Contract sprayers and growers with small, steep or wet fields need to treat crops where a tractor would sink, crush plants or be too slow. They need an agricultural spraying drone that two people can lift from a pickup, unfold without tools, fill from a can and fly again within minutes.

A specialist maker will build 400 a year and sell them through dealers, who also repair them with ordinary hand tools. It is a middle-priced product: cost matters, but a lost spraying day matters more.

The drone works outdoors in sun, rain, dust and its own drift of pesticide and liquid fertiliser. It lands on rough, sloping ground. Dealers already stock a 22.2 V, 22 Ah battery pack of 206 × 91 × 63 mm and 2.9 kg. The drone must use that pack, in whatever number is needed, and users must be able to swap it in the field. Spray tips must be standard agricultural flat-fan tips.

| Need | Target or limit |
|---|---|
| Spray liquid | 16 litres, 16 kg |
| Hover with a full tank | at least 10 minutes |
| Lift at full throttle | at least 1.6 times take-off weight |
| Mass with batteries, tank empty | at most 25 kg |
| Width across turning blades | at most 2.6 m |
| Folded size | at most 1.1 m square, 0.75 m high |
| Spray flow | at least 4 litres a minute |
| Treated swath | at least 5 m |
| Filler opening | at least 80 mm |
| Standing slope, full or empty | 15° |
| Protection | IP54 |

The designer's answer:

## What 16 litres asks of the rotors

I budget 20.5 kg for the aircraft with batteries. Take-off mass is then 36.5 kg, or 358 N. Four rotors carry 90 N each in hover. I size each for 175 N. Scaled with speed squared from 2,400 to 3,300 rpm, full throttle gives 677 N, 1.89 times the weight.

The main structural load is that 175 N upward, 700 mm from the centre. Full throttle also nearly doubles the pull of the full tank on its mounts.

## Choices that fix the layout

| Question | Taken | Rejected, and why |
|---|---|---|
| Rotors | Four | Six. At the 2.6 m limit with 0.1 m between discs, six 0.80 m rotors sweep 3.0 m²; four 1.02 m rotors sweep 3.3 m² with fewer motors. |
| Tank | Slung between the legs | On top of the body. It would put 16 kg above the arms, and would have to come off before anyone could reach the electronics. |
| Folding | Sideways | Downward. The nozzles hang 342 mm below the arm, but the hinge is only 337 mm from the centre, so the four sets would collide under the tank. |
| Battery | Two packs in series | Two in parallel. Hover would draw 221 A instead of 110 A. |

Four rotors have a price: the aircraft cannot fly on after losing one. The flight controller therefore stops the other three once the aircraft leans past 60°, and does not arm until the user has marked an area cleared of people. It keeps every flight at least 30 m inside that area's edge, no higher than 10 m and no faster than 7 m/s. From there the fall lasts 1.4 s and carries about 10 m; the rest is for tumbling and sliding. Both functions must be proved on the aircraft before release.

I place the motors on a 1,400 mm diagonal with 888 mm propellers. Neighbouring axes are 990 mm apart, leaving 102 mm between discs. The width across opposite tips is 2,288 mm.

## Arms that fold and stay stiff

Each arm turns 130° about an upright pin, 24 mm beside its tube's axis. The folded motor lies 311 mm from the aircraft's centreline. The nozzle fork and its valve reach 147 mm further, so the folded square is about 0.92 m.

A hook latch would be quicker, but its play would become movement at the motor, 363 mm away. I use a threaded sleeve that runs over half-threads on both hinge fittings and seats on a cone. The cone tapers 1.6 mm in 12 mm, so it holds itself if friction exceeds 0.13. Wet, oily nylon must prove this under vibration, or the sleeve needs a catch. Six or seven turns by hand, then a slide along the arm, free the hinge.

The inner tube is aluminium, 40 mm across with a 3 mm wall, because it must take threads and bolts. At its 5 mm bolt holes the moment is at most 175 × 0.552 = 97 N m, which gives about 40 MPa on the net section. The outer tube is carbon with a 1.5 mm wall. Where it leaves its fitting it sees 49 N m and 29 MPa.

The body turns these moments into forces in a ribbed moulding. A horizontal web lies on the arm axis, and ribs join the sockets to a central well. I estimate 48 MPa there at full thrust, still to be tested.

## Rotor heads

Direct drive needs no gearbox in the spray. The motor turns about 100 rpm per volt, so 44.4 V leaves room above the 3,300 rpm peak.

| Item | Needed | Available |
|---|---|---|
| Hover torque, 1,225 W at 2,400 rpm and 86% efficiency | 4.2 N m | 4.5 N m continuous |
| Peak torque, scaled with speed squared | 7.9 N m | 8 N m |
| Thrust and 60 N preload on lower 6001 bearing | 235 N | about 0.6 kN, a quarter of its static rating |

Both torques fit by under a tenth, on an estimated efficiency. Hot thrust-stand runs must show them, or the stator must grow.

The motor base takes thrust at a bearing shoulder. The upper bearing slides on a wave washer, so heat does not load the pair.

The blades fold on pivots 36 mm from the axis. A blade of about 0.105 kg, with its centre 0.17 m out, pulls 0.105 × 0.17 × 346² = 2.1 kN at full speed. Hub and top bar hold both ends of the pivot. Each blade is moulded round a flanged brass bush, whose 8 × 9 mm bore sees 29 MPa.

## Tank, packs and landing gear

The tank narrows to fit legs that lean 21°, and a trough in its top carries both packs. Its floor slopes 3° to a sump. I estimate 17.7 litres to the brim.

The skids stand 576 mm apart. The pump, the lowest item under the tank, clears the ground by about 110 mm. The highest screw heads are at 641 mm.

All 25 tank inserts screw into closed pockets, so none pierces the liquid wall. Moulded-in inserts would hold better; these can be fitted and replaced cold.

## Spray in the downwash

Two nozzles hang under each rotor, 206 mm apart, where the downwash carries the spray down and outward. Eight 110-015 tips pass about 0.59 litres a minute each at 3 bar, 4.7 in all. The bought diaphragm pump gives 5 litres a minute. At 4 bar that is 33 W of hydraulic power, against 55 W at its rated shaft torque and speed.

Clear 8 mm hoses run outside the arms in guide rings. Diaphragm valves at the nozzles stop dripping.

## Current through a folding arm

Each pack has its own keyed plug, which also isolates it. A 200 A slow fuse sits in the series link. A distribution board in the well feeds four arm sockets.

Power and signal leads pass inside the tubes and through the open hinge. Set turns in the outer tube pay out cable during folding, and rubber bungs keep water out of the body and pods. The satellite antenna and compass stand on a mast, away from the battery leads, which are tied in pairs.

## Materials and processes at 400 aircraft a year

| Pieces | Material | Process and its demand on shape |
|---|---|---|
| Body, hinge fittings, sleeve, sockets, clamps, forks | PA6-GF30 | Injection moulded; even walls, draft, cored bosses; critical bores and threads cut afterwards |
| Blades | PA6-GF30 | Moulded round the bush; flutes thin the deep shank |
| Canopy | ASA | Moulded without slides |
| Tank | HDPE | Rotomoulded; rounded edges, even 2.6 mm wall |
| Pod housing | Aluminium 6061-T6 | Extruded section, then milled |
| Motor bases, bells, hubs, bars, lids | Aluminium 6061-T6 | Turned or milled |
| Inner tubes, legs, skids | Aluminium 7075-T6 | Sawn; tubes and skids drilled; socket ends of tubes and legs turned |
| Shafts; rotor rings | Stainless steel 303; mild steel S235 | Turned; shaft seats ground |
| Hinge and blade bushes | Brass C360 | Turned |
| Deck, battery plate | Phenolic laminate | Routed |
| Stowage clips, hose rings | TPU | Moulded |
| Antenna mast | PA12 | Powder printed, one per aircraft |

Motor windings and magnets, controllers, carbon tubes, pump, nozzles, hoses, connectors and avionics are bought.

## Building and repairing it

Inserts go into the body first, then the inner tubes, hinges and outer arms. Pods, motors and nozzle drops follow. Legs come next, and the tank arrives with its pump and sensors fitted. Board, deck and canopy close the body; propellers and packs go on last.

A dealer removes eight canopy screws and eight deck screws to reach the arm plugs. One sealed plug parts the tank's wiring from the airframe. Motors plug into their controllers as they are set down. A broken outer tube also needs the pod's four rivets drilled out and new ones set with a hand riveter.

## Check against the brief

| Target | Verdict |
|---|---|
| 16 litres | To be tested; estimated 17.7 litres to the brim |
| 10 min hover | To be tested; 4,900 W uses 817 of 977 Wh |
| Lift 1.6 times weight | To be tested; calculated 1.89 at the budgeted mass |
| 25 kg | Not shown; the pieces' estimated 22.6 kg, which is over the 20.5 kg budget, leaves under a tenth; to be weighed |
| 2.6 m across blades | Met, 2.29 m |
| Folded size | Met, about 0.92 m square and 0.64 m high |
| 4 litres a minute | To be tested; 4.7 by the tips' rating, within the pump's 5 |
| 5 m swath | To be tested in flight |
| 80 mm filler | Met; 93 mm at the strainer's mouth, 81 mm at its floor |
| 15° slope | Met; even with all mass at arm height, atan(288/524) = 29° |
| IP54 | To be tested |
| Spray and fertiliser drift | Not shown; ammonia can crack the brass bushes and inserts, so these need stainless steel; the rest needs soak tests |
| Rough landings | Not shown; leg loads must be worked out, then drop-tested |
| Flying again in minutes | To be timed |
| Middle price | Not costed; to be priced before release |

The extra 2.1 kg is the first concern. It would cut the lift ratio to 1.79, raise hover torque to 4.4 N m and use about 91% of the battery in ten minutes. Packs are usually landed with a fifth left, which neither mass allows. The pieces must lose about 3.2 kg, or propellers and motors must grow within the 2.6 m limit.

The second is the blade root. Glass-filled nylon suits moulding, but I estimate 50 to 60 MPa there at full speed, and its fatigue life is untested. Blade spin and endurance tests must come before sale; if the root fails, it must be thickened.

design.py (build123d, millimetres) builds the pieces and their assembly, and ends with product, the parts list, where each made piece names the folder of its shop programs. Its other words: bodies: what moves as one, the first standing still; joins: how the copies of a body hold; joints: a tree, each at 0 in the pose drawn; stops: copies that meet at the end of a range; cables: drawn only; order: each copy with the way it comes from, and how far; show: about six seconds of the product at work; slings: cloth or cord fast to two bodies; carries: the load of its use; yearly: how many are made in a year; spec: the ratings, loads, sizes and flows of such a product; drives: what moves each axis; tools: tool points with their payload; balances: it walks, flies, swims or balances; tolerances: datums, sizes and fits that matter, by piece. Part 1 of 4:

FILE: design.py
"""Crop-spraying quadcopter, 16 litres: four folding arms, direct-drive rotors, eight nozzles."""
import functools
import math

from build123d import *


# Aircraft. It flies toward +y, where the camera and the filler are. Arm sizes run along x from the centre, with z = 0 on the tube's axis.
ARM_Z, MOTOR_R, ROTOR_R = 524, 700, 444
ARM_ANGLES = (-45, 45, 135, 225)
ROTOR_ANGLES = (80, 98, 88, 95)  # each hub against its arm
CLOCKWISE = (True, False, True, False)
DRAFT = 1
PITCH = {2: 0.4, 3: 0.5, 4: 0.7, 5: 0.8, 6: 1}
CLEAR = {3: 3.4, 4: 4.5, 5: 5.5}
INSERT_HOLE = {3: 4, 4: 5.6}  # for heat-set inserts

# Centre body and canopy
PLAN = ((60, 173), (145, 88), (122, 0))  # a quarter of the rim
RIM_Z, KEEL_Z, BODY_WALL, WEB = 27, -41, 2.6, 2.4
RIM_WALL, LIP_IN, LIP_H = 4, 2.8, 3.5  # above the web the wall carries a lip, which seats the gasket, guides the canopy and dams what passes
WELL_R, WELL_FLOOR, SOCKET_END, SOCKET_D = 62, -38.4, 70, 45.4
RIB, RIB_TOP, CROSS_RIBS = 1.6, 24, ((105, 62), (132, 75.4))  # along and across the arm to each rib's bend
SPOKE_OFFSET = 25  # under the web, a spoke on each side of the four middle ribs shares their pull on the well's floor
ARM_BOLT_X, FITTED_BOLT_X, ARM_BOSS_Z, FITTED_BOSS_Z = 96, 148, (-30, 23), (-28, 23)
FINS, FIN_PITCH, FIN_CHAMFER = 11, 8, 10
CANOPY_SCREWS, CANOPY_SEATS_H = ((74, 142), (124, 66)), ((17, 17), (14, 24))  # seats toward the nose and toward the tail
DECK_SCREWS, DECK_T = ((22, 104), (68, 20)), 4  # eight posts put the deck's first mode above blade passing, 110 Hz
BOARD_Z, BOARD_R, BOARD_SCREW_R, BOARD_T = -13, 52, 44, 2
INLET_AT, INLET_D, LEAD_X, SOCKET_PINS = (0, 0), 35, 8, (18.5, 10.9)  # pins of the XT90PW
LEAD_HOLE, DRAIN_D, DRAIN_AT, FUSE_SCREW = 6.5, 4, (-24, -24), (16, 80)
STUB_X, STUB_Z = 42, 8
CAMERA_SCREW = (16, 146)
GASKET_T, GASKET_W, CANOPY_Z, CANOPY_WALL = 1.5, LIP_IN - 0.1, 28, 2.2
SKIRT_H, SKIRT_LEAN, CROWN_H, SPINE_R, SPINE_W, CREASE_R = 15, 7, 63, 346, 57, 3
AFT_WING, FORE_WING = ((57, -173, 12.5), (142, -89, 16.5), (75, -1, 51)), ((78, 8, 44), (118, -4, 29), (80, 140, 19))

# Arms
TUBE_D, TUBE_WALL = 40, 3  # the wall gives the M3 screws one diameter of thread
INNER_END, OUTER_START, OUTER_END, OUTER_BORE = 323, 351, 730, 37
COLLAR_X, COLLAR_L, COLLAR_D, COLLAR_RIBS = 164.5, 18, 56, 40
MAST_ARM, MAST_X, MAST_H, PUCK_D, PUCK_H = 2, 205, 86, 66, 17
PUCK_SPIGOT, PUCK_FLAT = (14, 7), 6  # the flat faces the nose, and sets the compass's zero
BAND_X, BAND_L, CLIP_PIN, CLIP_W, CLIP_SEAT = 255, 25, (260, 48), 14, 21.5
FITTING_X, FITTING_D, BLOCK_X, BUTT_X, BLOCK_H, BLOCK_FLANK = 268, 46, 333, 347, 56, 26.6
FITTING_SCREWS, FITTING_BOSS_X, FITTING_BOSS_Z = (279, 311), 295, 24.2
PIN, KNUCKLE_D, KNUCKLE_H, BUSH_D, FOLD = (337, 24), 14.4, 36, 8, 130
KNUCKLE_BACK, FLANGE_T, FLANGE_Y, KNUCKLE_RIB = 11.5, 4.6, 5, 2.4  # from the pin; the knuckle's flanges reach in to that y, and so to the socket's wall
CLOCK_D, CLOCK_PIN_L = 5, 8  # each inner tube is clocked to the body by a fitted bolt, and to its fitting by a grooved pin
LOCK_D, LOCK_PITCH, LOCK_END, TONGUE_D, TONGUE_END, NECK_D, NECK_END = 52, 2, 368, 49.4, 392, 44, 418
CABLE_WAY, WAY_EDGE, FIT, LEAD_IN = 27, 1.2, 0.1, 0.5  # FIT: play of the arm tubes in their sockets
LOCK_PLAY = 0.3  # off the thread's pitch diameter, so that the sleeve runs on both halves and only its cone tightens
WEDGE, WEDGE_L = 1.6, 12  # the cone, half on each fitting, that the sleeve seats on
BED_D, BED_X = 42.8, (360, 368)  # the tongue is thickest at its root, and thins between these places
BED_PLAY, TAKE_UP = 0.3, 3  # the tongue bears only under its cone; the sleeve can run on by a turn and a half, 0.8 on the cone's diameter, for scatter and wear
RIVET_D, RIVET_HOLE, RIVET_SINK, FITTING_RIVET = 4, 4.1, 7.5, (374, 45)  # countersunk blind rivets; place and angle of those under the sleeve
SLEEVE_X, SLEEVE_L, SLEEVE_D, SLEEVE_RIBS, GRIP_END, SLEEVE_TRAVEL = PIN[0] + KNUCKLE_BACK + TAKE_UP, 65, 57, 36, 44, 74
RING_X, RING_T, EYE_DROP, HOSE_D = 532, 1.6, 28, 8
STRETCH, BITE = 0.55, 0.4  # soft rings on their tubes, and the collets' grip on a hose

# Pods, from the motor's axis on the tube's axis
BOX_X, BOX_W, BOX_Z, BOX_R = (-82, 45), 62, (20.2, 40), 6
ROOM_X, ROOM_W, ROOM_Z, WINDOW_X = (-78, 41), 46, 22.5, (30, 40.5)
CONTROLLER_X, CONTROLLER_W, CONTROLLER_H, SEAT_H, SEAT_PLAY = (-76, 12), 42, 11, 2, 0.15  # the speed controller lies in a close seat in the room's floor
STOP_D, LENS_SEAT, MOUTH_R, MOUTH_ARC = 38.1, 3.5, 18, 220  # the shoulder that the tube is pushed up to, the depth of the lens's seat, and the arc of the lead-in
CLAMP_X, CLAMP_D, LUG_W, SLIT, LUG_Z, RAIL_X, RAIL_Z = -42, 46, 18, 2, -35, -22, -42
PINCH_X, PINCH_Z, SLOT_X, SLOT_SIZE, RIVET_X = (-32, -9, 16), -29, 24, (7, 22), 8.5
SLIT_SAW, SLIT_STOP, SEAL_SEAT = 80, (10, -56), (42.2, 2)  # the saw and where it stops, so that the tube covers the slit; seat of the O-ring 39 x 1.5
LID_T, HUMP_X, HUMP_W, HUMP_H, HUMP_SLOPE, LID_SCREW = 3, (-80, -56), 44, 12, (-50, 30), (-49, 27)  # HUMP_SLOPE: foot and lean of the side toward the motor
HUMP_BOSS = (-66, 8, 7)  # place, diameter and height of the boss on each side of the hump
MOTOR_SCREW, PHASE_X, PHASE_LEADS = (24, 27), -39, (-6, 0, 6)
MOTOR_Z, MOTOR_D, BASE_D, BASE_T = 43, 104, 98, 7
PILOT_D, PILOT_L = 36, 8.5  # the pilot enters the lid before the phase pins meet their sockets
STATOR_D, STATOR_BORE, STACK_Z, STACK_H, AIR_GAP, MAGNET_T, SLOTS, POLES = 96, 60, 11.5, 16, 0.5, 1.9, 36, 42
SHAFT_D, BELL_BORE, BEARING_D, BEARING_W, TOWER_H = 12, 13, 28, 8, 28  # sealed bearing 6001, clearance C3
PRELOAD = (23, 27.6, 0.4, 1.5)  # the wave washer under the upper bearing: bore, outside, thickness and its room
RING_Z, RING_H, BELL_H, VENTS = 9, 23, 8, 18
RING_BORE = STATOR_D + 2 * (AIR_GAP + MAGNET_T)
HUB_Z, HUB_SIZE, HUB_T, HUB_SCREW = MOTOR_Z + RING_Z + RING_H + BELL_H, (100, 30), 10, (12, 9)  # four M4 on a 30 mm circle
PIVOT_R, PIVOT_D, ROOT_D, ROOT_T, WASHER_T, BAR_T, BAR_BEVEL = 36, 8, 30, 9, 0.5, 8, 6
EYE_BUSH_D, EYE_FLANGE = 13, (24, 1.5)  # the spool that each blade is moulded round: its barrel takes the pull and its flanges the flap moment
BLADE_Z = HUB_Z + HUB_T + WASHER_T + ROOT_T / 2
WAVE_GAP = 0.7  # room of the wave washer that presses each blade
PIVOT_L = ROOT_T + 2 * WASHER_T + WAVE_GAP
BAR_Z = HUB_Z + HUB_T + PIVOT_L
# radius, leading edge (y, z), trailing edge (y, z), thickness
BLADE = ((38, 14, 0, -14, 0, 8.7), (50, 14.2, 0.3, -14, -0.3, 8.7), (62, 17, 1.4, -15.5, -1.8, 8.5), (82, 23, 4, -20, -6.5, 7.2), (112, 29, 7, -29, -13, 5.2),
         (155, 30, 8, -37, -17, 4.4), (200, 27, 6, -31, -12, 4.2), (250, 24, 5, -25, -9, 4), (300, 21.5, 4, -21.5, -7, 3.6),
         (350, 19, 3, -19, -5.5, 3.2), (400, 16, 2.5, -16.5, -4, 2.8), (428, 13, 2, -14.5, -3, 2.4), (ROTOR_R, 5, 0.5, -10, -2, 1.8))
SHANK = (50, 112)  # between these radii the full shank blends into the aerofoil
FLUTE_W, FLUTE_PITCH, FLUTE_SKIN = 1.4, 6, 4.2  # round-bottomed flutes under the shank, which is too thick to mould solid
FLUTE_START, FLUTE_FAN = 14, 25  # they fan out from this radius, so many degrees apart, in the bush's lee where the eye is least loaded
LENS_D, LENS_L, LENS_WALL, LENS_SCREW, LAMP_D, LAMP_X, LAMP_SCREW = 46, 31, 2.4, (5, -28), 35, 5, 13
LAMP_PADS = (9.5, -8)

# Nozzle drops
SMALL_TUBE, SMALL_WALL, SMALL_SOCKET = 20, 1, 26
DROP_X, DROP_LEAN, DROP_FLANGE, DROP_SCREWS = 13, 2.5, 5, ((-5, 5), (33, 5))
DROP_SOCKET_L, DROP_START, DROP_RING = 42, 9, 124
FORK_DOWN, FORK_SOCKET, NOZZLE_Y, NOZZLE_DOWN, FORK_W, FORK_WALL = 172, 30, 103, 36, 17, 2.4
FORK_TURNS = (-8, 0, 0, -32)  # each fork is set by hand on its tube, and clamped
FORK_SEAT, FORK_PINCH = 17, -12
DROP_L = FORK_DOWN + FORK_SEAT - DROP_START
EYE_D, EYE_H, VALVE_DOWN, NOZZLE_L = 21, 16, 30, 58

# Landing gear
SKID_X, SKID_Z, SKID_L, LEG_Y, LEG_LEAN = 288, 20, 612, 70, 21
LEG_TOP = (ARM_Z + KEEL_Z - SKID_Z) / math.cos(math.radians(LEG_LEAN))
LEG_X = SKID_X - LEG_TOP * math.sin(math.radians(LEG_LEAN))
LEG_START, LEG_GAP, LEG_SOCKET_L, LEG_FLANGE, LEG_SCREW = 13, 20, 78, 4, (13, 19)
LEG_SLIT, LEG_RIB_GAP = 22, 4  # the leg socket's slit runs on past its lugs, and its rib stops short of the slit
TEE_L, TEE_H, PINCH_R, PINCH_W = 40, 42, 17.5, 12
FOAM_D, FOAM_Y, END_CAP_D, END_CAP_L = 40, (94, 294), 34, 22
SADDLE_UP, SADDLE_H, SADDLE_FOOT, SADDLE_T, SADDLE_SCREW, SADDLE_HOLE = 258, 20, 18, 3.5, 21, 6.2

# Tank, from the middle of its belt line
TANK_Z, TANK_WALL, TANK_EDGE, TANK_TOP, TANK_TAIL, TANK_NOSE = 218, 2.6, 9, 116, -208, 196
TANK_SIDE = SKID_X - (TANK_Z - SKID_Z) * math.tan(math.radians(LEG_LEAN)) - (SADDLE_FOOT + 1) / math.cos(math.radians(LEG_LEAN))
TROUGH_W, TROUGH_Z, TROUGH_END = 212, 80, 112
FLOOR_Z, FLOOR_SLOPE, SUMP_Y, SUMP_D = -48, 3, 110, 64
SPOUT_Y, SPOUT_R, SPOUT_TOP, FILLER_D, FILLER_PITCH, FILLER_TOP = 247, 68, 104, 106, 3, 136
FILLER_BORE, FILLER_MINOR, FILLER_THREAD, OPENING_D = 96, 102.75, 17, 104
LEDGE_D, LEDGE_DOWN = 99, 2.4  # the strainer hangs on the ledge, under the lip that the seal bears on
CAP_D, CAP_H, CAP_WALL = 120, 25, 2.4
BREATHER_D, BREATHER_BORE = 12, 6  # air for 5 litres a minute passes at 3 m/s
BOSS_D, BOSS_TOP, TETHER_GROOVE, TETHER_T = 30, CAP_H + 7, (2, 2.5), 1.8  # depth and width of the grooves that keep the tether on the cap and the neck
PLATE_Z, PLATE_Y, PLATE_W, PLATE_T, PLATE_SCREW = TROUGH_Z + 5, (-133, 112), 206, 2, (60, -123, 103)
PACK, PACK_Y, STRAP_Y, STRAP_W = (91, 206, 63), -10, (-66, 46), 20
TAIL_INSERTS = ((40, 20), (50, 62))
PUMP_AT, PUMP_SCREW, RADAR_AT, RADAR_SCREW, METER_AT, METER_SCREW = (-20, -12), (32, 24), (0, -148), 42, (54, -45), 18


def sin(angle):
    return math.sin(math.radians(angle))


def cos(angle):
    return math.cos(math.radians(angle))


def tan(angle):
    return math.tan(math.radians(angle))


def polar(radius, angle):
    return radius * cos(angle), radius * sin(angle)


def four(x, y):
    return [(x, y), (-x, y), (-x, -y), (x, -y)]


def outline(corners, plane=Plane.XY):
    """A flat face through corners (u, v), or (u, v, radius) where they are rounded."""
    if sum(a[0] * b[1] - a[1] * b[0] for a, b in zip(corners, [*corners[1:], corners[0]])) < 0:
        corners = corners[::-1]
    face = Face(Wire.make_polygon([c[:2] for c in corners]))
    for u, v, radius in (c for c in corners if len(c) > 2):
        face = face.fillet_2d(radius, [face.vertices().sort_by_distance((u, v, 0))[0]])
    return face.moved(plane.location)


def oblong(u0, u1, v0, v1, radius=0, plane=Plane.XY):
    return outline([(u, v, radius) if radius else (u, v) for u, v in ((u0, v0), (u1, v0), (u1, v1), (u0, v1))], plane)


def round_about_z(profile):
    """The half section of a piece that is round about z, from (radius, z)."""
    return outline(profile, Plane.XZ)


def round_about_x(profile):
    """The half section of a piece that is round about x, from (x, radius)."""
    return outline(profile)


def rod(d, start, end, draft=0):
    """A round bar; with draft it narrows toward its end."""
    way = Vector(end) - Vector(start)
    plane = Plane(origin=start, z_dir=way)
    if draft:
        return Solid.make_cone(d / 2, d / 2 - way.length * tan(draft), way.length, plane)
    return Solid.make_cylinder(d / 2, way.length, plane)


def drilled(d, mouth, floor):
    """A socket that ends in the drill's point."""
    way = Vector(floor) - Vector(mouth)
    section = round_about_z([(0, 0), (d / 2, 0), (d / 2, way.length), (0, way.length + d / 2 * tan(31))])
    return Solid.revolve(section, 360, Axis.Z).moved(Plane(origin=mouth, z_dir=way).location)


def lead_in(d, mouth, way):
    """The chamfer at the mouth of a bore."""
    return rod(d + 2 * LEAD_IN, mouth, Vector(mouth) + Vector(way) * 2 * LEAD_IN, 45)


def block(x0, x1, y0, y1, z0, z1):
    return Solid.make_box(abs(x1 - x0), abs(y1 - y0), abs(z1 - z0), Plane((min(x0, x1), min(y0, y1), min(z0, z1))))


def tapped(d, mouth, way, depth):
    """A blind tapped hole: the thread, three pitches of core hole and the drill's point."""
    core, floor = (d - PITCH[d]) / 2, depth + 3 * PITCH[d]
    section = round_about_z([(0, 0), (d / 2, 0), (d / 2, depth), (core, depth), (core, floor), (0, floor + core * tan(20))])
    return Solid.revolve(section, 360, Axis.Z).moved(Plane(origin=mouth, z_dir=way).location)


def cut(*tools):
    add(list(tools), mode=Mode.SUBTRACT)


def facet(at, bearing, rise):
    """A plane whose outside looks toward that bearing, so many degrees above the level."""
    return Plane(origin=at, z_dir=(cos(rise) * cos(bearing), cos(rise) * sin(bearing), sin(rise)))


def faceted(solid, planes, inset=0):
    for plane in planes:
        solid = solid.split(plane.offset(-inset), Keep.BOTTOM)
    return solid


def rounded_facets(planes, inset, edge=TANK_EDGE):
    core = faceted(block(-400, 400, -400, 400, -200, 300), planes, edge)
    return core.offset_3d([], edge - inset, kind=Kind.ARC)


def both_sides(facets):
    return [facet((side * x, y, z), bearing if side > 0 else 180 - bearing, rise) for (x, y, z), bearing, rise in facets for side in ((1, -1) if x else (1,))]


# ---------------------------------------------------------------- centre body

def plan(inset, z, radius=0):
    half = [*PLAN, *((x, -y) for x, y in PLAN[1::-1])]
    wire = outline(half + [(-x, -y) for x, y in half]).outer_wire()
    if inset:
        wire = wire.offset_2d(-inset, Kind.INTERSECTION)
    corners = [tuple(e @ 0)[:2] for e in wire.order_edges()]
    return outline([(*at, radius) if radius and abs(at[1]) > 1 else at for at in corners], Plane.XY.offset(z))


def octagon(r, z=0):
    return outline([polar(r / cos(22.5), 22.5 + 45 * k) for k in range(8)], Plane.XY.offset(z))


def rib(start, end, top=RIB_TOP):
    """A rib through the web, thickest there and drafted both ways."""
    way = Vector(end) - Vector(start)
    edge = RIB / 2
    root = edge - KEEL_Z * tan(0.6)
    section = [(-edge, KEEL_Z), (edge, KEEL_Z), (root, 0), (edge, top), (-edge, top), (-root, 0)]
    return Solid.extrude(outline(section, Plane(origin=start, x_dir=Vector(0, 0, 1).cross(way), z_dir=way)), way)


def on_arm(along, across):
    return (along - across) * cos(45), (along + across) * sin(45)


def arm_bolt_holes():
    """Place along the arm and diameter; the fitted bolt's is reamed."""
    return (ARM_BOLT_X, CLEAR[4]), (FITTED_BOLT_X, CLOCK_D)


def leg_screws():
    return [(LEG_X + x, LEG_Y + y) for x, y in four(*LEG_SCREW)]


def body_shell():
    """The outer wall, and the web across it at the height of the arms."""
    return Solid.extrude_taper(plan(0, RIM_Z, CREASE_R), (0, 0, KEEL_Z - RIM_Z), 0.7).cut(
        Solid.extrude_taper(plan(RIM_WALL, RIM_Z), (0, 0, WEB / 2 - RIM_Z), DRAFT), Solid.extrude_taper(plan(BODY_WALL + 0.3, KEEL_Z), (0, 0, -WEB / 2 - KEEL_Z), 0.6))


def rim_lip():
    return Solid.extrude_taper(plan(LIP_IN, RIM_Z, 0.8), (0, 0, LIP_H), DRAFT).cut(Solid.extrude_taper(plan(RIM_WALL, RIM_Z), (0, 0, LIP_H), -DRAFT))


def well():
    return Solid.extrude_taper(octagon(WELL_R + 0.6, RIM_Z), (0, 0, WELL_FLOOR - RIM_Z), DRAFT)


def insert_holes(at, top, back, depth):
    """The hole for an M3 insert in a boss, and the core that hollows the boss from behind."""
    way = math.copysign(1, back - top)
    return rod(INSERT_HOLE[3], (*at, top), (*at, top + way * depth)), rod(4.4, (*at, back), (*at, top + way * (depth + 2.5)), DRAFT)


def leg_insert_holes(at):
    """The hole for an M4 insert, cored on up to the web or the arm's socket."""
    across = abs(at[1] - at[0]) * sin(45)
    roof = math.sqrt(max((SOCKET_D / 2 - 0.5) ** 2 - (across - 2) ** 2, WEB ** 2 / 4))
    return rod(INSERT_HOLE[4], (*at, KEEL_Z), (*at, KEEL_Z + 10)), rod(5.4, (*at, KEEL_Z + 10), (*at, -roof), 0.6)


@functools.cache
def make_body():
    nose = PLAN[0][1]
    flank = Plane(origin=(*PLAN[2], 0), x_dir=Vector(PLAN[1]) - Vector(PLAN[2]), z_dir=(PLAN[1][1], PLAN[2][0] - PLAN[1][0], 0)).location * Rot(0.7, 0, 0)
    posts, grille, (outer, under, inner, _) = (*CANOPY_SCREWS, *DECK_SCREWS), nose - 14, leg_screws()
    near, far = (on_arm(*bend) for bend in CROSS_RIBS)
    runs = [((0, WELL_R), (0, grille)), ((WELL_R, 0), (nose, 0)), ((0, grille), (far[0], grille)), ((inner[0], 0), inner, near, (0, near[1])), (inner, (nose, inner[1])),
            (under, far, (far[0], grille)), (outer, (outer[0] + 14, outer[1] + 14))]
    spokes = [((WELL_R, SPOKE_OFFSET), (inner[0], SPOKE_OFFSET)), ((SPOKE_OFFSET, WELL_R), near)]
    with BuildPart() as quarter:
        # ribs, arm socket and bosses
        add([*(rib(a, b) for run in runs for a, b in zip(run, run[1:])), *(rib((FIN_PITCH * k, grille), (FIN_PITCH * k, nose), 1) for k in range(FINS // 2 + 1)),
             *(rib(a, b, 1) for a, b in spokes), rod(SOCKET_D, on_arm(WELL_R - 5, 0), on_arm(nose, 0)),
             *(rod(10.5, on_arm(u, 0), (*on_arm(u, 0), z), DRAFT) for u, ends in ((ARM_BOLT_X, ARM_BOSS_Z), (FITTED_BOLT_X, FITTED_BOSS_Z)) for z in ends),
             *(rod(9, at, (*at, RIM_Z), DRAFT) for at in posts), *(rod(11.4, at, (*at, KEEL_Z), 0.6) for at in leg_screws()),
             *(rod(4.2, at, (*at, z), 0.6) for at in (near, far, inner, (far[0], grille)) for z in (KEEL_Z, RIB_TOP)),
             *(rod(9.4, at, (*at, KEEL_Z), DRAFT) for at in (CAMERA_SCREW, FUSE_SCREW))])
        add(Solid.extrude_taper(plan(1, RIM_Z), (0, 0, KEEL_Z - RIM_Z), 0.7), mode=Mode.INTERSECT)
        add([body_shell(), *(Solid.extrude_taper(octagon(WELL_R + 3), (0, 0, z), DRAFT) for z in (RIB_TOP, KEEL_Z))])
        add(block(0, nose, 0, nose + 1, KEEL_Z, RIM_Z), mode=Mode.INTERSECT)
        # the chin's chamfer lays a row of fins bare; each flank has a shallow panel
        chin = [(nose + 1, KEEL_Z + FIN_CHAMFER + 2), (nose + 1, KEEL_Z - 1), (nose - FIN_CHAMFER - 2, KEEL_Z - 1)]
        gap = [(-2.9, KEEL_Z - 1), (2.9, KEEL_Z - 1), (2.6, KEEL_Z + FIN_CHAMFER + 1), (-2.6, KEEL_Z + FIN_CHAMFER + 1)]
        cut(well(), Solid.extrude(outline(chin, Plane.YZ), (nose, 0, 0)),
            *(Solid.extrude(outline(gap, Plane.XZ.offset(6 - nose)), (0, 8, 0)).moved(Pos(FIN_PITCH * (k + 0.5), 0)) for k in range(FINS // 2)),
            Solid.extrude(outline([(14, KEEL_Z - 1), (76, KEEL_Z - 1), (66, 12), (24, 12)], Plane.XY.offset(-1.2)), (0, 0, 3)).moved(flank),
            drilled(TUBE_D, on_arm(nose + 5, 0), on_arm(SOCKET_END, 0)), rod(TUBE_D - 3, on_arm(SOCKET_END, 0), on_arm(WELL_R - 5, 0), DRAFT))
        cut(*(rod(d, (*on_arm(u, 0), KEEL_Z), (*on_arm(u, 0), RIM_Z)) for u, d in arm_bolt_holes()), *(hole for at in leg_screws() for hole in leg_insert_holes(at)),
            *(hole for at in posts for hole in insert_holes(at, RIM_Z, -WEB / 2, 13)), *(hole for at in (CAMERA_SCREW, FUSE_SCREW) for hole in insert_holes(at, KEEL_Z, WEB / 2, 8)))
        mirror(about=Plane.YZ)
    with BuildPart() as body:
        pillars = [polar(BOARD_SCREW_R, 90 * k) for k in range(4)]
        add([quarter.part, quarter.part.mirror(Plane.XZ), rim_lip(), *(rod(9, (*at, WELL_FLOOR), (*at, BOARD_Z), DRAFT) for at in pillars)])
        cut(*(hole for at in pillars for hole in insert_holes(at, BOARD_Z, KEEL_Z, 8)), rod(INLET_D, (*INLET_AT, KEEL_Z), (*INLET_AT, WELL_FLOOR)),
            rod(DRAIN_D, (*DRAIN_AT, KEEL_Z), (*DRAIN_AT, WELL_FLOOR)),
            *(rod(6.5, (x, nose - 6, STUB_Z), (x, nose + 1, STUB_Z)) for x in (-STUB_X, STUB_X)))
    return body.part


def through(a, b, c):
    normal = (Vector(b) - Vector(a)).cross(Vector(c) - Vector(a))
    return Plane(origin=a, z_dir=normal if normal.Z > 0 else -normal)


def skirt(way):
    """The leaning faces round the half of the canopy toward the nose (1) or the tail (-1)."""
    corners = [(0, PLAN[0][1]), *PLAN]
    return both_sides([((x0, way * y0, 0), math.degrees(math.atan2(way * (x1 - x0), y0 - y1)), SKIRT_LEAN) for (x0, y0), (x1, y1) in zip(corners, corners[1:])])


def spine(inset):
    top, w = CROWN_H - inset, SPINE_W - inset / 2
    section = Face(Wire([Edge.make_three_point_arc((-w, 0, top - 3), (0, 0, top), (w, 0, top - 3)),
                         *Wire.make_polygon([(w, 0, top - 3), (w + 30, 0, top - 33), (w + 30, 0, -40), (-w - 30, 0, -40), (-w - 30, 0, top - 33), (-w, 0, top - 3)], close=False).edges()]))
    arch = Axis((0, 0, CROWN_H - SPINE_R), (1, 0, 0))
    return faceted(Solid.revolve(section.rotate(arch, -35), 70, arch), [*skirt(1)[:3], *skirt(-1)[:3], facet((0, 0, -8), 0, -90)], inset)


@functools.cache
def canopy_form(inset):
    """The canopy's skin with its creases blended, or with an inset the room under it: a skirt, two pairs of stepped wings and an arched spine."""
    floor, root = facet((0, 0, -8), 0, -90), facet((SPINE_W - 6, 0, 0), 180, 0)
    halves = [[*skirt(way), floor, facet((0, 0, SKIRT_H), 0, 90), facet((0, -way * 30, 0), -way * 90, 0)] for way in (1, -1)]
    aft = [*skirt(-1), floor, root, through(*AFT_WING), facet(AFT_WING[2], 58, 42), facet((125, -31, 35), 8, 45)]
    fore = [*skirt(1), floor, root, through(*FORE_WING), facet((114, 4, 28), 12, 42), facet((0, -30, 0), -90, 0), through(*AFT_WING).offset(-1), facet((0, 170, 13), 90, 66)]
    skirts, wings = ([rounded_facets(planes, inset, CREASE_R) for planes in kind] for kind in (halves, (aft, fore)))
    with BuildPart() as form:
        add([*skirts, *wings, *(wing.mirror(Plane.YZ) for wing in wings), spine(CREASE_R).offset_3d([], CREASE_R - inset, kind=Kind.ARC)])
        split(bisect_by=Plane.XY.offset(-1 if inset else 0))
    return form.part


def canopy_screws():
    """Each screw's seat on the canopy."""
    return [(x, y, heights[y < 0]) for corner, heights in zip(CANOPY_SCREWS, CANOPY_SEATS_H) for x, y in four(*corner)]


@functools.cache
def make_canopy():
    with BuildPart() as canopy:
        add(canopy_form(0))
        cut(canopy_form(CANOPY_WALL).cut(*(rod(9.8, (x, y, z + 8), (x, y, -2), DRAFT) for x, y, z in canopy_screws())))
        add(Solid.extrude_taper(plan(0.2, 0), (0, 0, 70), 0.6), mode=Mode.INTERSECT)
        add([rod(8, (x, y, 0), (x, y, RIM_Z - CANOPY_Z)) for x, y, _ in canopy_screws()])
        cut(*(hole for x, y, z in canopy_screws() for hole in (rod(7.4, (x, y, z), (x, y, z + 6), -3), rod(4.1, (x, y, z), (x, y, -2), -0.6))))
    return canopy.part


def make_canopy_gasket():  # its adhesive back sticks it to the rim, round the lip
    with BuildPart() as gasket:
        extrude(plan(0, 0), GASKET_T)
        extrude(plan(GASKET_W, 0), GASKET_T, mode=Mode.SUBTRACT)
    return gasket.part


DECK_SLOT, DECK_SLOT_Y = (80, 16), 46


def deck_outline():
    (x0, y0), (x1, y1) = DECK_SCREWS
    half = [(x0 + 10, -y0 - 8), (x1 + 7, -y1 - 6), (x1 + 7, y1 + 6), (x0 + 10, y0 + 8)]
    return outline([(side * x, side * y, 8) for side in (1, -1) for x, y in half])


def deck_screws():
    return [at for corner in DECK_SCREWS for at in four(*corner)]


def deck_slots():
    with BuildSketch() as slots:
        with GridLocations(0, 2 * DECK_SLOT_Y, 1, 2):
            SlotOverall(*DECK_SLOT)
    return slots.sketch


def make_deck():
    with BuildPart() as deck:
        extrude(deck_outline(), DECK_T)
        extrude(deck_slots(), DECK_T, mode=Mode.SUBTRACT)
        with Locations(*deck_screws()):
            Hole(CLEAR[3] / 2)
    return deck.part


def make_distribution_board():
    with BuildPart() as board:
        extrude(octagon(BOARD_R), BOARD_T)
        with PolarLocations(BOARD_SCREW_R, 4):
            Hole(1.6)
        with GridLocations(2 * LEAD_X, 0, 2, 1):
            Hole(LEAD_HOLE / 2)
        with PolarLocations(SOCKET_PINS[0], 4, ARM_ANGLES[0]):
            with GridLocations(0, SOCKET_PINS[1], 1, 2):
                Hole(1.9)
        with GridLocations(5, 2 * SMALL_PLUG_Y, 2, 2):
            Hole(1.35)
    return board.part


# ---------------------------------------------------------------- arms

FITTING_SCREW_WAYS = ((0, 0, 1), (0, 1, 0), (0, -1, 0))


def inner_spigot():
    """(radius, x) of the end that is turned down to slide into the body."""
    r, shoulder = (TUBE_D - FIT) / 2, COLLAR_X + 2 - SOCKET_END
    return [(r - LEAD_IN, 0), (r, LEAD_IN), (r, shoulder), (TUBE_D / 2 + 0.2, shoulder)]


def make_inner_tube():
    spigot = [(x, r) for r, x in inner_spigot()]
    with BuildPart() as tube:
        with BuildSketch(Plane.YZ):
            Circle(TUBE_D / 2)
            Circle(TUBE_D / 2 - TUBE_WALL, mode=Mode.SUBTRACT)
        extrude(amount=INNER_END - SOCKET_END)
        chamfer(tube.faces().sort_by(Axis.X)[-1].outer_wire().edges(), LEAD_IN)
        revolve(round_about_x([*spigot, (0, spigot[-1][1])]), Axis.X, mode=Mode.SUBTRACT)
        cut(*[rod(d, (x - SOCKET_END, 0, -TUBE_D), (x - SOCKET_END, 0, TUBE_D)) for x, d in arm_bolt_holes()])
        cut(rod(CLOCK_D, (FITTING_BOSS_X - SOCKET_END, 0, 0), (FITTING_BOSS_X - SOCKET_END, 0, -TUBE_D)))
        for x, way in inner_tube_taps():
            cut(rod(3, (x, 0, 0), Vector(x, 0, 0) + Vector(way) * TUBE_D))
    return tube.part


def inner_tube_taps():
    taps = [(x, way) for x in FITTING_SCREWS for way in FITTING_SCREW_WAYS] + [(BAND_X, (0, -1, 0)), (MAST_X, (0, 0, -1))]
    return [(x - SOCKET_END, way) for x, way in taps]


def make_root_collar():
    r, bore = COLLAR_D / 2, TUBE_D / 2 - STRETCH
    with BuildPart() as collar:
        revolve(round_about_z([(r - 4, 0), (r - 0.8, 0), (r - 1, COLLAR_L, 2.5), (bore, COLLAR_L), (bore, 4), (bore + 2, 4), (bore + 2.2, 0)]), Axis.Z)
        with BuildSketch():
            with PolarLocations(r - 1, COLLAR_RIBS):
                Rectangle(2, 2.2)
        extrude(amount=COLLAR_L - 3, taper=0.6)
    return collar.part


def knuckle_gap():
    """The room between the inner fitting's lugs, open toward y, with a step under each lug for the knuckle's flange."""
    gap, r, butt = KNUCKLE_H / 2 + 0.25, FITTING_D / 2, BUTT_X - PIN[0]
    wedge = outline([(14.5, -gap), (40, -gap - 0.25), (40, gap + 0.25), (14.5, gap)], Plane.YZ.offset(-23))
    step = outline([(-5.2, 15), (butt - 2.4, FLANGE_Y - 1), (21, FLANGE_Y - 1), (21, 15)], Plane.XY.offset(-gap))
    return Solid.extrude(wedge, (44, 0, 0)).cut(rod(2 * r, (-24, 0, 0), (-9, 0, 0))).fuse(Solid.extrude(step, (0, 0, 2 * gap)))


def block_pockets():
    """Pockets in the flank of the inner fitting's block."""
    x0, x1, flank = BLOCK_X - PIN[0] + 2.5, BUTT_X - PIN[0] - 2.5, Plane.XZ.offset(BLOCK_FLANK + 0.1)
    return [Solid.extrude_taper(oblong(x0, x1, side * z0, side * z1, plane=flank), (0, 22, 0), DRAFT).cut(rod(FITTING_D - 1, (-9, 0, 0), (12, 0, 0)))
            for z0, z1 in ((1.3, 11), (13.5, BLOCK_H / 2 - 2.5)) for side in (1, -1)]


def bed(tongue=False):
    """(x, radius) of the face where the outer fitting lies in the tongue, from the hinge pin. The tongue's is bored, and meets it under the cone alone."""
    run = [(BUTT_X - 1, BED_D / 2), (BED_X[0], BED_D / 2), (BED_X[1], NECK_D / 2), (TONGUE_END - WEDGE_L - 2, NECK_D / 2), (TONGUE_END - WEDGE_L, NECK_D / 2), (TONGUE_END, NECK_D / 2)]
    return [(x - PIN[0], r + (0.03 if tongue else -BED_PLAY * (x < TONGUE_END - WEDGE_L))) for x, r in run]


def wedge():
    """(x, radius) of the cone, from the hinge pin."""
    return [(TONGUE_END - WEDGE_L - PIN[0], TONGUE_D / 2), (TONGUE_END - PIN[0], TONGUE_D / 2 - WEDGE)]


def way_edge(x, way):
    """The broken edge at a mouth of the cable way."""
    return rod(CABLE_WAY + 2 * WAY_EDGE + 1, (x - way * 0.5, 0, 0), (x + way * (WAY_EDGE + 0.2), 0, 0), 45)


def rivet_hole(seat):
    """Countersunk 90 degrees; seat is its place on the surface, with z outward."""
    sink = (RIVET_SINK - RIVET_HOLE) / 2
    section = [(0, 1), (RIVET_SINK / 2, 1), (RIVET_SINK / 2, 0), (RIVET_HOLE / 2, -sink), (RIVET_HOLE / 2, -8), (0, -8)]
    return Solid.revolve(round_about_z(section), 360, Axis.Z).moved(seat)


def fitting_rivets():
    """From the hinge pin's place on the tube's axis."""
    x, angle = FITTING_RIVET
    return [Pos(x - PIN[0], 0) * Rot(side * angle - 90, 0, 0) * Pos(0, 0, TONGUE_D / 2) for side in (1, -1)]


def pod_rivets():
    return [Pos(x, 0) * Rot(side * 90, 0, 0) * Pos(0, 0, CLAMP_D / 2) for x in (-RIVET_X, RIVET_X) for side in (1, -1)]


@functools.cache
def inner_fitting_blank():
    """As moulded, from the hinge pin's place on the tube's axis."""
    x0, end, butt, face = FITTING_X - PIN[0], INNER_END - PIN[0], BUTT_X - PIN[0], BLOCK_X - PIN[0]
    lock, tip, h, r = LOCK_END - PIN[0], TONGUE_END - PIN[0], BLOCK_H / 2, FITTING_D / 2
    pockets = ([(-18.5, 30.2), (-18.5, 24), (-7.2, 25), (-5, 30.2)], [(-18.5, 21.8), (-18.5, 15.6), (-13.5, 12.6), (-6, 19.4), (-7.3, 22.8)],
               [(-11.3, 11.3), (-1.2, 5.4), (-1, 16.8), (-4.3, 18)], [(1.2, -2), (7.5, -2), (7.2, 21), (1.2, 16.8)])
    with BuildPart() as fitting:
        revolve(round_about_x([(butt - 1, LOCK_D / 2), (lock - 1, LOCK_D / 2), (lock + 0.3, TONGUE_D / 2), *wedge(), *bed(True)[::-1]]), Axis.X)
        cut(block(butt - 2, tip + 1, -0.2, h, -h, h))
        add(rod(FITTING_D, (x0, 0, 0), (butt - 1, 0, 0)))
        extrude(outline([(face, -BLOCK_FLANK), (butt, -BLOCK_FLANK), (butt, 12), (8.4, 32.4, 8.2), (-21, 33, 4), (-21, 14), (face, 4)]), h, both=True, taper=0.6)
        add([rod(14, (FITTING_BOSS_X - PIN[0], 0, side * TUBE_D / 2), (FITTING_BOSS_X - PIN[0], 0, side * FITTING_BOSS_Z), 3) for side in (1, -1)])
        # the pockets leave ribs that fan out from the bush
        cut(*(Solid.extrude_taper(outline(pocket, Plane.XY.offset(side * h)), (0, 0, -side * ((BLOCK_H - KNUCKLE_H) / 2 - 3.6)), DRAFT).cut(rod(FITTING_D - 1, (-24, 0, 0), (12, 0, 0)))
              for pocket in pockets for side in (1, -1)), *block_pockets(), knuckle_gap())
        cut(rod(TUBE_D + FIT, (x0, 0, 0), (end, 0, 0)), rod(TUBE_D - 2, (end, 0, 0), (butt - 3.5, 0, 0), 0.6), rod(CABLE_WAY, (end, 0, 0), (butt + 1, 0, 0)),
            rod(BUSH_D, (0, PIN[1], -h), (0, PIN[1], h)))
        cut(way_edge(butt - 3.5, 1))
        for x in FITTING_SCREWS:
            for way in FITTING_SCREW_WAYS:
                at, way = Vector(x - PIN[0], 0, 0), Vector(way)
                cut(rod(CLEAR[3], at, at + way * h), rod(6.4, at + way * (r - 0.6), at + way * h))
    return fitting.part


@functools.cache
def make_inner_fitting():
    with BuildPart() as fitting:
        add(inner_fitting_blank())
        cut(way_edge(BUTT_X - PIN[0], -1), rod(CLOCK_D, (FITTING_BOSS_X - PIN[0], 0, 0), (FITTING_BOSS_X - PIN[0], 0, -BLOCK_H)))
    return fitting.part


THREAD_BAND, DIRT_GROOVE = 5, (0.8, 23.4)  # grooves beside two bands of thread keep the wall even: width and radius of their floor


def outer_fitting_profile():
    """(x, radius) from the butt to the mouth."""
    butt, lock, tip, end = (x - PIN[0] for x in (BUTT_X + 0.2, LOCK_END - 1, TONGUE_END + 0.2, NECK_END))
    (width, floor), flank = DIRT_GROOVE, 0.5
    bands = [corner for x in (lock - THREAD_BAND - width - 2 * flank, lock)
             for corner in ((x - THREAD_BAND - flank, floor), (x - THREAD_BAND, LOCK_D / 2), (x, LOCK_D / 2), (x + flank, floor))]
    return [(butt, floor), *bands, (lock + flank + width, floor), (lock + 2 * flank + width, TONGUE_D / 2), *wedge(),
            (tip, NECK_D / 2), (end - 0.6, NECK_D / 2), (end, NECK_D / 2 - 0.6)]


def knuckle_plan():
    """A strut that widens from the pin to the butt."""
    r = KNUCKLE_D / 2
    with BuildSketch() as shape:
        with Locations((0, PIN[1])):
            Circle(r)
        add(outline([(-r * sin(42), PIN[1] - r * cos(42)), (KNUCKLE_BACK - 2.5, FLANGE_Y), (KNUCKLE_BACK, FLANGE_Y), (KNUCKLE_BACK, PIN[1] - 2), (r * sin(45), PIN[1] + r * cos(45))]))
    return shape.sketch


def knuckle_throat():
    """The cable's room between the knuckle's flanges, and the broken edge of its way."""
    butt, h, r = outer_fitting_profile()[0][0] + 0.4, KNUCKLE_H / 2 - FLANGE_T + 0.3, CABLE_WAY / 2 + WAY_EDGE
    section = outline([(0, -h), (r + 2.2, -h, 1.2), (r + 2.2, h, 1.2), (0, h)], Plane.YZ.offset(-KNUCKLE_D))
    mouth = round_about_x([(-KNUCKLE_D, 0), (-KNUCKLE_D, r + 0.4), (butt, r), (butt + r, 0)])
    return Solid.extrude_taper(section, (KNUCKLE_D + butt, 0, 0), 0.6), Solid.revolve(mouth, 360, Axis.X)


def knuckle_pockets():
    """Cored from the side, so that the knuckle keeps a whole web and its level ribs."""
    x0, side = BUSH_BORE / 2 + 2, Plane.XZ.offset(-PIN[1] - KNUCKLE_D / 2)
    return [Solid.extrude_taper(oblong(x0, KNUCKLE_BACK - 2.3, way * z0, way * z1, 1.5, side), (0, -11.5, 0), DRAFT)
            for z0, z1 in ((KNUCKLE_RIB / 2, 6.1), (6.1 + KNUCKLE_RIB, KNUCKLE_H / 2 - FLANGE_T)) for way in (1, -1)]


@functools.cache
def outer_fitting_blank():
    """As moulded and turned, from the hinge pin's place on the tube's axis."""
    profile = outer_fitting_profile()
    butt, tip, end, h = profile[0][0], TONGUE_END + 0.2 - PIN[0], profile[-1][0], KNUCKLE_H / 2
    with BuildPart() as fitting:
        revolve(round_about_x([(butt, 0), *profile, (end, 0)]), Axis.X)
        extrude(outline([(butt - 1, -30), (butt + 0.3, -30), (butt, 0), (butt + 0.3, 30), (butt - 1, 30)], Plane.XZ), 30, both=True, mode=Mode.SUBTRACT)
        room = Solid.revolve(round_about_x([*bed()[:-1], (tip, NECK_D / 2), (tip, LOCK_D), (bed()[0][0], LOCK_D)]), 360, Axis.X)
        cut(room & block(0, tip, 0, -LOCK_D, -LOCK_D, LOCK_D))  # for the tongue
        with BuildPart(mode=Mode.PRIVATE) as lug:
            extrude(knuckle_plan(), h, both=True, taper=0.6)
            cut(*knuckle_pockets())
        add(lug.part)
        cut(*knuckle_throat())
        cut(rod(TUBE_D + FIT, (OUTER_START - PIN[0], 0, 0), (end, 0, 0)), rod(CABLE_WAY, (butt - 1, 0, 0), (end, 0, 0)))
        cut(rod(BUSH_BORE, (0, PIN[1], -KNUCKLE_H), (0, PIN[1], KNUCKLE_H)), lead_in(TUBE_D + FIT, (end, 0, 0), (-1, 0, 0)))
        cut(way_edge(OUTER_START - PIN[0], -1))
    return fitting.part


@functools.cache
def make_outer_fitting():
    with BuildPart() as fitting:
        add(outer_fitting_blank())
        cut(*(rivet_hole(seat) for seat in fitting_rivets()))
    return fitting.part


BUSH_BORE, BUSH_FLANGE = 5.1, (11, 1)


def hinge_bush_profile():
    length, r = (BLOCK_H - KNUCKLE_H) / 2 - 0.05, BUSH_D / 2 + 0.04
    return [(r - 0.4, -length), (r, 0.4 - length), (r, 0), (BUSH_FLANGE[0] / 2, 0), (BUSH_FLANGE[0] / 2, BUSH_FLANGE[1])]


def make_hinge_bush():
    profile = hinge_bush_profile()
    with BuildPart() as bush:
        revolve(round_about_z([(BUSH_BORE / 2, profile[0][1]), *profile, (BUSH_BORE / 2, profile[-1][1])]), Axis.Z)
    return bush.part


LOCK_L = LOCK_END + 1 + TAKE_UP - SLEEVE_X


def sleeve_bore():
    """(radius, z) from the threaded end, with the thread's core. Its cone squeezes the tongue on to the outer fitting and centres both."""
    bore, lip, tip = TONGUE_D / 2 + 0.2, NECK_D / 2 + 0.2, TONGUE_END - SLEEVE_X
    return [(LOCK_D / 2 + 0.2, 0), (LOCK_D / 2 + 0.2, 3), (bore, 4.3), (bore, tip - WEDGE_L * (1 + 0.2 / WEDGE)), (lip, tip + (TONGUE_D / 2 - WEDGE - lip) * WEDGE_L / WEDGE), (lip, SLEEVE_L)]


@functools.cache
def make_lock_sleeve():
    r, bore = SLEEVE_D / 2, sleeve_bore()
    core = bore[3][0]
    with BuildPart() as sleeve:
        revolve(round_about_z([(r + 0.6, 0), (r + 0.56, 3), (r - 0.2, 4), (r - 0.9, GRIP_END - 2), (25.4, SLEEVE_L - 12), (25, SLEEVE_L, 1), *bore[:2:-1],
                               (core, LOCK_L), (LOCK_D / 2, LOCK_L), (LOCK_D / 2, 3.2), *bore[1::-1]]), Axis.Z)
        grip = Solid.extrude_taper(oblong(r - 2, r + 0.5, -1.4, 1.4, plane=Plane.XY.offset(3)), (0, 0, GRIP_END - 6), 0.6)
        with PolarLocations(0, SLEEVE_RIBS):
            add(grip)
    return sleeve.part


def make_outer_tube():
    """Its rivet holes are drilled in one jig: they set the rotor's axis parallel to the hinge pin, and its distance."""
    seats = [Pos(x - OUTER_START, 0) * seat for x, seats in ((PIN[0], fitting_rivets()), (MOTOR_R, pod_rivets())) for seat in seats]
    with BuildPart() as tube:
        add(rod(TUBE_D, (0, 0, 0), (OUTER_END - OUTER_START, 0, 0)))
        chamfer(tube.edges().filter_by(GeomType.CIRCLE), LEAD_IN)
        cut(rod(OUTER_BORE, (0, 0, 0), (OUTER_END - OUTER_START, 0, 0)), *(rod(RIVET_HOLE, (0, 0, 0), (0, 0, -8)).moved(seat) for seat in seats))
    return tube.part


CLIP_LUG = CLIP_PIN[0] - BAND_X


def make_clip_band():
    """Its z is the arm's axis; the lug for the clip points to x and the hose eye to -y."""
    tip = CLIP_PIN[1] + 4.8
    with BuildPart() as band:
        with BuildSketch():
            Circle(FITTING_D / 2)
        extrude(amount=BAND_L / 2, both=True, taper=0.6)
        with BuildPart(mode=Mode.PRIVATE) as lug:
            extrude(oblong(18, tip + 1, -10, 10, plane=Plane.XY.offset(CLIP_LUG)), 6.3, both=True, taper=0.6)
            extrude(outline([(18, CLIP_LUG - 6.2), (tip, CLIP_LUG - 4.8, 4), (tip, CLIP_LUG + 4.8, 4), (18, CLIP_LUG + 6.2)], Plane.XZ), 11, both=True, mode=Mode.INTERSECT)
        add(lug.part)
        for side in (1, -1):
            cut(Solid.extrude_taper(oblong(22, CLIP_PIN[1] - 5, -7, 7, 2, Plane.XY.offset(CLIP_LUG + side * 6.3)), (0, 0, -side * 5), 2).cut(rod(FITTING_D + 1, (0, 0, -9), (0, 0, 15))))
        add([rod(HOSE_D + 5, (0, -EYE_DROP, 0), (0, -EYE_DROP, z), DRAFT) for z in (-4, 4)])
        cut(rod(TUBE_D + FIT, (0, 0, -BAND_L), (0, 0, BAND_L)), rod(HOSE_D + 0.4, (0, -EYE_DROP, -BAND_L), (0, -EYE_DROP, BAND_L)))
        cut(rod(CLEAR[4], (CLIP_PIN[1], -15, CLIP_LUG), (CLIP_PIN[1], 15, CLIP_LUG)), rod(CLEAR[3], (0, 0, 0), (-30, 0, 0)), rod(6.4, (0.6 - FITTING_D / 2, 0, 0), (-30, 0, 0)))
    return band.part


CLIP_REACH = (PIN[0] - CLIP_PIN[0]) * sin(FOLD) + (CLIP_PIN[1] - PIN[1]) * cos(FOLD) + PIN[1]  # to the axis of the folded arm
CLIP_MOUTH, JAW_T = 12.6, 8  # each jaw gives 4 to let the neck pass, and the pair holds the folded arm with about 6 N m

CLIP_GRID = (4, 4, 7, 7.6, 2.2)  # pockets in the web: columns, rows, their pitches, rib


def make_stowage_clip():
    """From its bolt; x points to the jaws and y is up."""
    jaw, c, (columns, rows, along, across, rib_t) = NECK_D / 2, CLIP_REACH, CLIP_GRID
    lips = [(c + 20.5, 23.5), (c + 19, 27.2), (c + 13.5, 26.4)]
    upper = [(-7, 10.1), (-7, 22), (12, 22), (c - 31, 17), (c - 21, 22)]
    mouth = (c + CLIP_MOUTH, math.sqrt(jaw ** 2 - CLIP_MOUTH ** 2))
    with BuildPart() as clip:
        with BuildSketch():
            with BuildLine():
                Polyline((11, 0), (11, 10.1), *upper)
                ThreePointArc(upper[-1], (c, jaw + JAW_T), lips[2])
                Polyline(*lips[::-1], mouth)
                ThreePointArc(mouth, (c, jaw), (c - jaw, 0))
                mirror(about=Plane.XZ)
            make_face()
        extrude(amount=CLIP_W / 2, dir=(0, 0, -1), taper=0.6)
        with BuildSketch(Plane.XY.offset(-CLIP_W / 2)):
            with Locations((12.2 + columns * along / 2, 0)):
                with GridLocations(along, across, columns, rows):
                    Rectangle(along - rib_t, across - rib_t)
            with Locations((8, 16), (8, -16)):
                Rectangle(6, 6.8)
            with Locations((c - 24, 12.4), (c - 24, -12.4)):
                Rectangle(4, 6)
        extrude(amount=5.5, taper=2, mode=Mode.SUBTRACT)
        mirror(about=Plane.XY)
        cut(rod(CLEAR[4], (0, -25, 0), (0, 25, 0)), *(rod(9, (0, side * CLIP_SEAT, 0), (0, side * 25, 0)) for side in (1, -1)))
    return clip.part


def hose_ring(tube, eye):
    with BuildPart() as ring:
        with BuildSketch():
            Circle(tube / 2 + RING_T)
            with Locations((0, -eye)):
                Circle(HOSE_D / 2 + 2)
            with Locations((0, -tube / 2 - 2)):
                Rectangle(7, 5)
            Circle(tube / 2 - STRETCH, mode=Mode.SUBTRACT)
            with Locations((0, -eye)):
                Circle(HOSE_D / 2 + 0.1, mode=Mode.SUBTRACT)
        extrude(amount=3, both=True)
    return ring.part


def make_arm_hose_ring():
    return hose_ring(TUBE_D, EYE_DROP)


def make_drop_hose_ring():
    return hose_ring(SMALL_TUBE, TEE_IN)


TEE_IN = 20  # from the drop tube to its hose


def spigot_section(play=0):
    """Round, with its flat toward y."""
    with BuildSketch() as section:
        Circle(PUCK_SPIGOT[0] / 2 + play)
        split(bisect_by=Plane.XZ.offset(-PUCK_FLAT - play), keep=Keep.TOP)
    return section.sketch


def make_antenna_mast():
    """Its z is the arm's axis and the mast points to y. The slit is at x, and the screw that locates it on the tube at -y."""
    r, top = FITTING_D / 2, MAST_H + PUCK_SPIGOT[1]
    with BuildPart() as mast:
        with BuildSketch():
            Circle(r)
            with Locations((r + 4, 0)):
                Rectangle(14, PINCH_W)
        extrude(amount=9, both=True, taper=0.6)
        add(rod(17, (0, r - 3, 0), (0, MAST_H, 0), 0.6))
        extrude(Plane((0, MAST_H, 0), (0, 0, 1), (0, 1, 0)) * Rot(0, 0, -ARM_ANGLES[MAST_ARM]) * spigot_section(), PUCK_SPIGOT[1])
        cut(rod(9.4, (0, top, 0), (0, r - 0.5, 0)))
        cut(rod(TUBE_D, (0, 0, -10), (0, 0, 10)), block(0, 40, -SLIT / 2, SLIT / 2, -10, 10), rod(CLEAR[4], (r + 5, -10, 0), (r + 5, 10, 0)))
        cut(rod(CLEAR[3], (0, 0, 0), (0, -30, 0)), rod(6.4, (0, 0.6 - r, 0), (0, -30, 0)))
    return mast.part


# ---------------------------------------------------------------- pods

def clamp_section():
    """The pod's extruded section in y and z: box, tube clamp and lugs."""
    with BuildSketch() as section:
        add(oblong(-BOX_W / 2, BOX_W / 2, *BOX_Z))
        add(oblong(-14, 14, 10, BOX_Z[0]))
        Circle(CLAMP_D / 2)
        add(oblong(-LUG_W / 2, LUG_W / 2, RAIL_Z, 0))
    return section.sketch


def drop_screws():
    return [(x, side * y) for x, y in DROP_SCREWS for side in (1, -1)]


def pod_room():
    return oblong(*ROOM_X, -ROOM_W / 2, ROOM_W / 2, 6, Plane.XY.offset(ROOM_Z + SEAT_H))


def controller_plan(play=0):
    (x0, x1), w = CONTROLLER_X, CONTROLLER_W / 2 + play
    return oblong(x0 - play, x1 + play, -w, w, 4 + play)


def mouth_ends():
    return [polar(MOUTH_R, 270 + side * MOUTH_ARC / 2) for side in (1, -1)]


def pod_mouth():
    """The bore's lead-in; it runs out on both sides under the box."""
    depth = (TUBE_D + FIT) / 2 + LEAD_IN - MOUTH_R
    section = round_about_x([(CLAMP_X, MOUTH_R), (CLAMP_X, MOUTH_R + depth), (CLAMP_X + depth, MOUTH_R)]).rotate(Axis.X, 270 - MOUTH_ARC / 2)
    return [Solid.revolve(section, MOUTH_ARC, Axis.X), *(rod(2 * depth, (CLAMP_X, *at), (CLAMP_X + depth - 0.5, *at), 45) for at in mouth_ends())]


def pod_window():
    return oblong(*WINDOW_X, -12, 12, 3.5, Plane.XY.offset(12))


def pod_slots():
    with BuildSketch(Plane.XZ) as slots:
        with GridLocations(2 * SLOT_X, 0, 2, 1):
            SlotOverall(SLOT_SIZE[1], SLOT_SIZE[0], rotation=90)
    return slots.sketch


def lid_screws():
    return [(LID_SCREW[0], side * LID_SCREW[1]) for side in (1, -1)]


@functools.cache
def make_pod_housing():
    end, (stop, low) = BOX_X[1], SLIT_STOP
    with BuildPart() as pod:
        extrude(Plane.YZ.offset(CLAMP_X) * clamp_section(), end - CLAMP_X, dir=(1, 0, 0))
        add(block(BOX_X[0], CLAMP_X, -BOX_W / 2, BOX_W / 2, *BOX_Z))
        fillet([e for e in pod.edges().filter_by(Axis.Z) if abs(e.center().Y) > BOX_W / 2 - 1], BOX_R)
        cut(block(CLAMP_X, RAIL_X, -LUG_W, LUG_W, RAIL_Z, LUG_Z), rod(STOP_D, (CLAMP_X, 0, 0), (end, 0, 0)), rod(TUBE_D + FIT, (CLAMP_X, 0, 0), (OUTER_END - MOTOR_R, 0, 0)))
        cut(*pod_mouth(), rod(TUBE_D, (end - LENS_SEAT, 0, 0), (end, 0, 0)), rod(SEAL_SEAT[0], (end - SEAL_SEAT[1], 0, 0), (end, 0, 0)))
        cut(block(CLAMP_X, stop, -SLIT / 2, SLIT / 2, RAIL_Z, 0), rod(SLIT_SAW, (stop, -SLIT / 2, low), (stop, SLIT / 2, low)))
        extrude(pod_room(), BOX_Z[1], mode=Mode.SUBTRACT)
        extrude(Pos(0, 0, ROOM_Z) * controller_plan(SEAT_PLAY), SEAT_H, mode=Mode.SUBTRACT)
        extrude(pod_window(), ROOM_Z, mode=Mode.SUBTRACT)
        extrude(pod_slots(), CLAMP_D, both=True, mode=Mode.SUBTRACT)
        cut(*(rivet_hole(seat) for seat in pod_rivets()))
        for x in PINCH_X:
            cut(rod(CLEAR[4], (x, 0, PINCH_Z), (x, LUG_W, PINCH_Z)), rod(4, (x, 0, PINCH_Z), (x, -LUG_W, PINCH_Z)))
        cut(*[rod(CLEAR[4], (x, y, BOX_Z[0]), (x, y, BOX_Z[1])) for x, y in four(*MOTOR_SCREW)])
        cut(*[tapped(3, (*at, BOX_Z[1]), (0, 0, -1), 7) for at in lid_screws()])
        cut(*[tapped(3, (x, y, RAIL_Z), (0, 0, 1), 7) for x, y in drop_screws()])
        cut(*[tapped(3, (end, side * LENS_SCREW[0], LENS_SCREW[1]), (-1, 0, 0), 6) for side in (1, -1)])
    return pod.part


def lid_outline():
    return oblong(BOX_X[0] + 1, BOX_X[1] - 1, 0.5 - BOX_W / 2, BOX_W / 2 - 0.5, BOX_R)


def hump():
    return oblong(HUMP_X[0], HUMP_SLOPE[0], -HUMP_W / 2, HUMP_W / 2, 5.5)


def hump_foot():
    x, d, _ = HUMP_BOSS
    with BuildSketch() as foot:
        add(hump())
        with Locations((x, HUMP_W / 2), (x, -HUMP_W / 2)):
            Circle(d / 2)
        fillet([v for v in foot.vertices() if abs(abs(v.X - x) - d / 2) < 0.01], 3.5)
    return foot.sketch


def hump_room():  # for the capacitors
    return oblong(HUMP_X[0] + 2, HUMP_X[1] - 2, 2 - HUMP_W / 2, HUMP_W / 2 - 2, 3.5)


def phase_slot(more=0):
    return oblong(PHASE_X - 4 - more, PHASE_X + 4 + more, -10 - more, 10 + more, 3.5 + more)


def make_pod_lid():  # bedded in silicone sealant
    with BuildPart() as lid:
        extrude(lid_outline(), LID_T)
        extrude(hump_foot(), LID_T + HUMP_BOSS[2])
        extrude(hump(), LID_T + HUMP_H)
        chamfer(lid.faces().sort_by(Axis.Z)[-1].edges(), 1)
        foot, lean = HUMP_SLOPE
        extrude(outline([(foot, LID_T), (foot, LID_T + HUMP_H), (foot - HUMP_H * tan(lean), LID_T + HUMP_H)], Plane.XZ), HUMP_W, both=True, mode=Mode.SUBTRACT)
        extrude(hump_room(), LID_T + HUMP_H - 2.5, mode=Mode.SUBTRACT)
        extrude(phase_slot(), LID_T, mode=Mode.SUBTRACT)
        cut(rod(PILOT_D + 0.1, (0, 0, 0), (0, 0, LID_T)), *[rod(CLEAR[4], at, (*at, LID_T)) for at in four(*MOTOR_SCREW)])
        cut(*[rod(CLEAR[3], at, (*at, LID_T)) for at in lid_screws()])
    return lid.part


def motor_base_profile():
    """The lower bearing is a light press fit and takes the thrust; the upper one slides on its preload washer."""
    seat, r, tight, free, shoulder = STATOR_BORE / 2, BASE_D / 2, (BEARING_D - 0.01) / 2, (BEARING_D + 0.01) / 2, TOWER_H - BEARING_W - PRELOAD[3]
    outside = [(PILOT_D / 2 - 0.5, -PILOT_L), (PILOT_D / 2, 0.5 - PILOT_L), (PILOT_D / 2, 0), (r - 7, 0), (r, 4), (r, BASE_T), (seat + 2, BASE_T), (seat + 2, STACK_Z), (seat - 0.02, STACK_Z),
               (seat - 0.02, TOWER_H - 0.5), (seat - 0.5, TOWER_H)]
    inside = [(free + 0.5, TOWER_H), (free, TOWER_H - 0.5), (free, shoulder), (TOWER_BORE / 2, shoulder), (TOWER_BORE / 2, BEARING_W), (tight, BEARING_W), (tight, -1.5), (tight + 0.5, -2),
              (tight + 0.5, -PILOT_L)]
    return outside, inside


BASE_POCKET, TOWER_BORE = (17, 27.5, 3), 24.5  # inner and outer radius and floor of the pocket


def make_motor_base():
    outside, inside = motor_base_profile()
    with BuildPart() as base:
        revolve(round_about_z(outside + inside), Axis.Z)
        revolve(oblong(BASE_POCKET[0], BASE_POCKET[1], BASE_POCKET[2], TOWER_H, plane=Plane.XZ), Axis.Z, mode=Mode.SUBTRACT)
        extrude(phase_slot(), BASE_T, mode=Mode.SUBTRACT)
        cut(*[rod(4, at, (*at, BASE_T)) for at in four(*MOTOR_SCREW)])
    return base.part


def make_stator():
    with BuildPart() as stator:
        with BuildSketch():
            Circle(STATOR_D / 2)
            Circle(STATOR_BORE / 2, mode=Mode.SUBTRACT)
            with PolarLocations(STATOR_D / 2, SLOTS):
                Rectangle(3, 2, mode=Mode.SUBTRACT)
        extrude(amount=STACK_H)
        chamfer([e for e in stator.edges().filter_by(GeomType.CIRCLE) if e.radius < STATOR_BORE / 2 + 1], 0.5)
        revolve(oblong(STATOR_BORE / 2 + 4, STATOR_D / 2 - 2, -3.5, STACK_H + 3.5, 2.5, Plane.XZ), Axis.Z)
    return stator.part
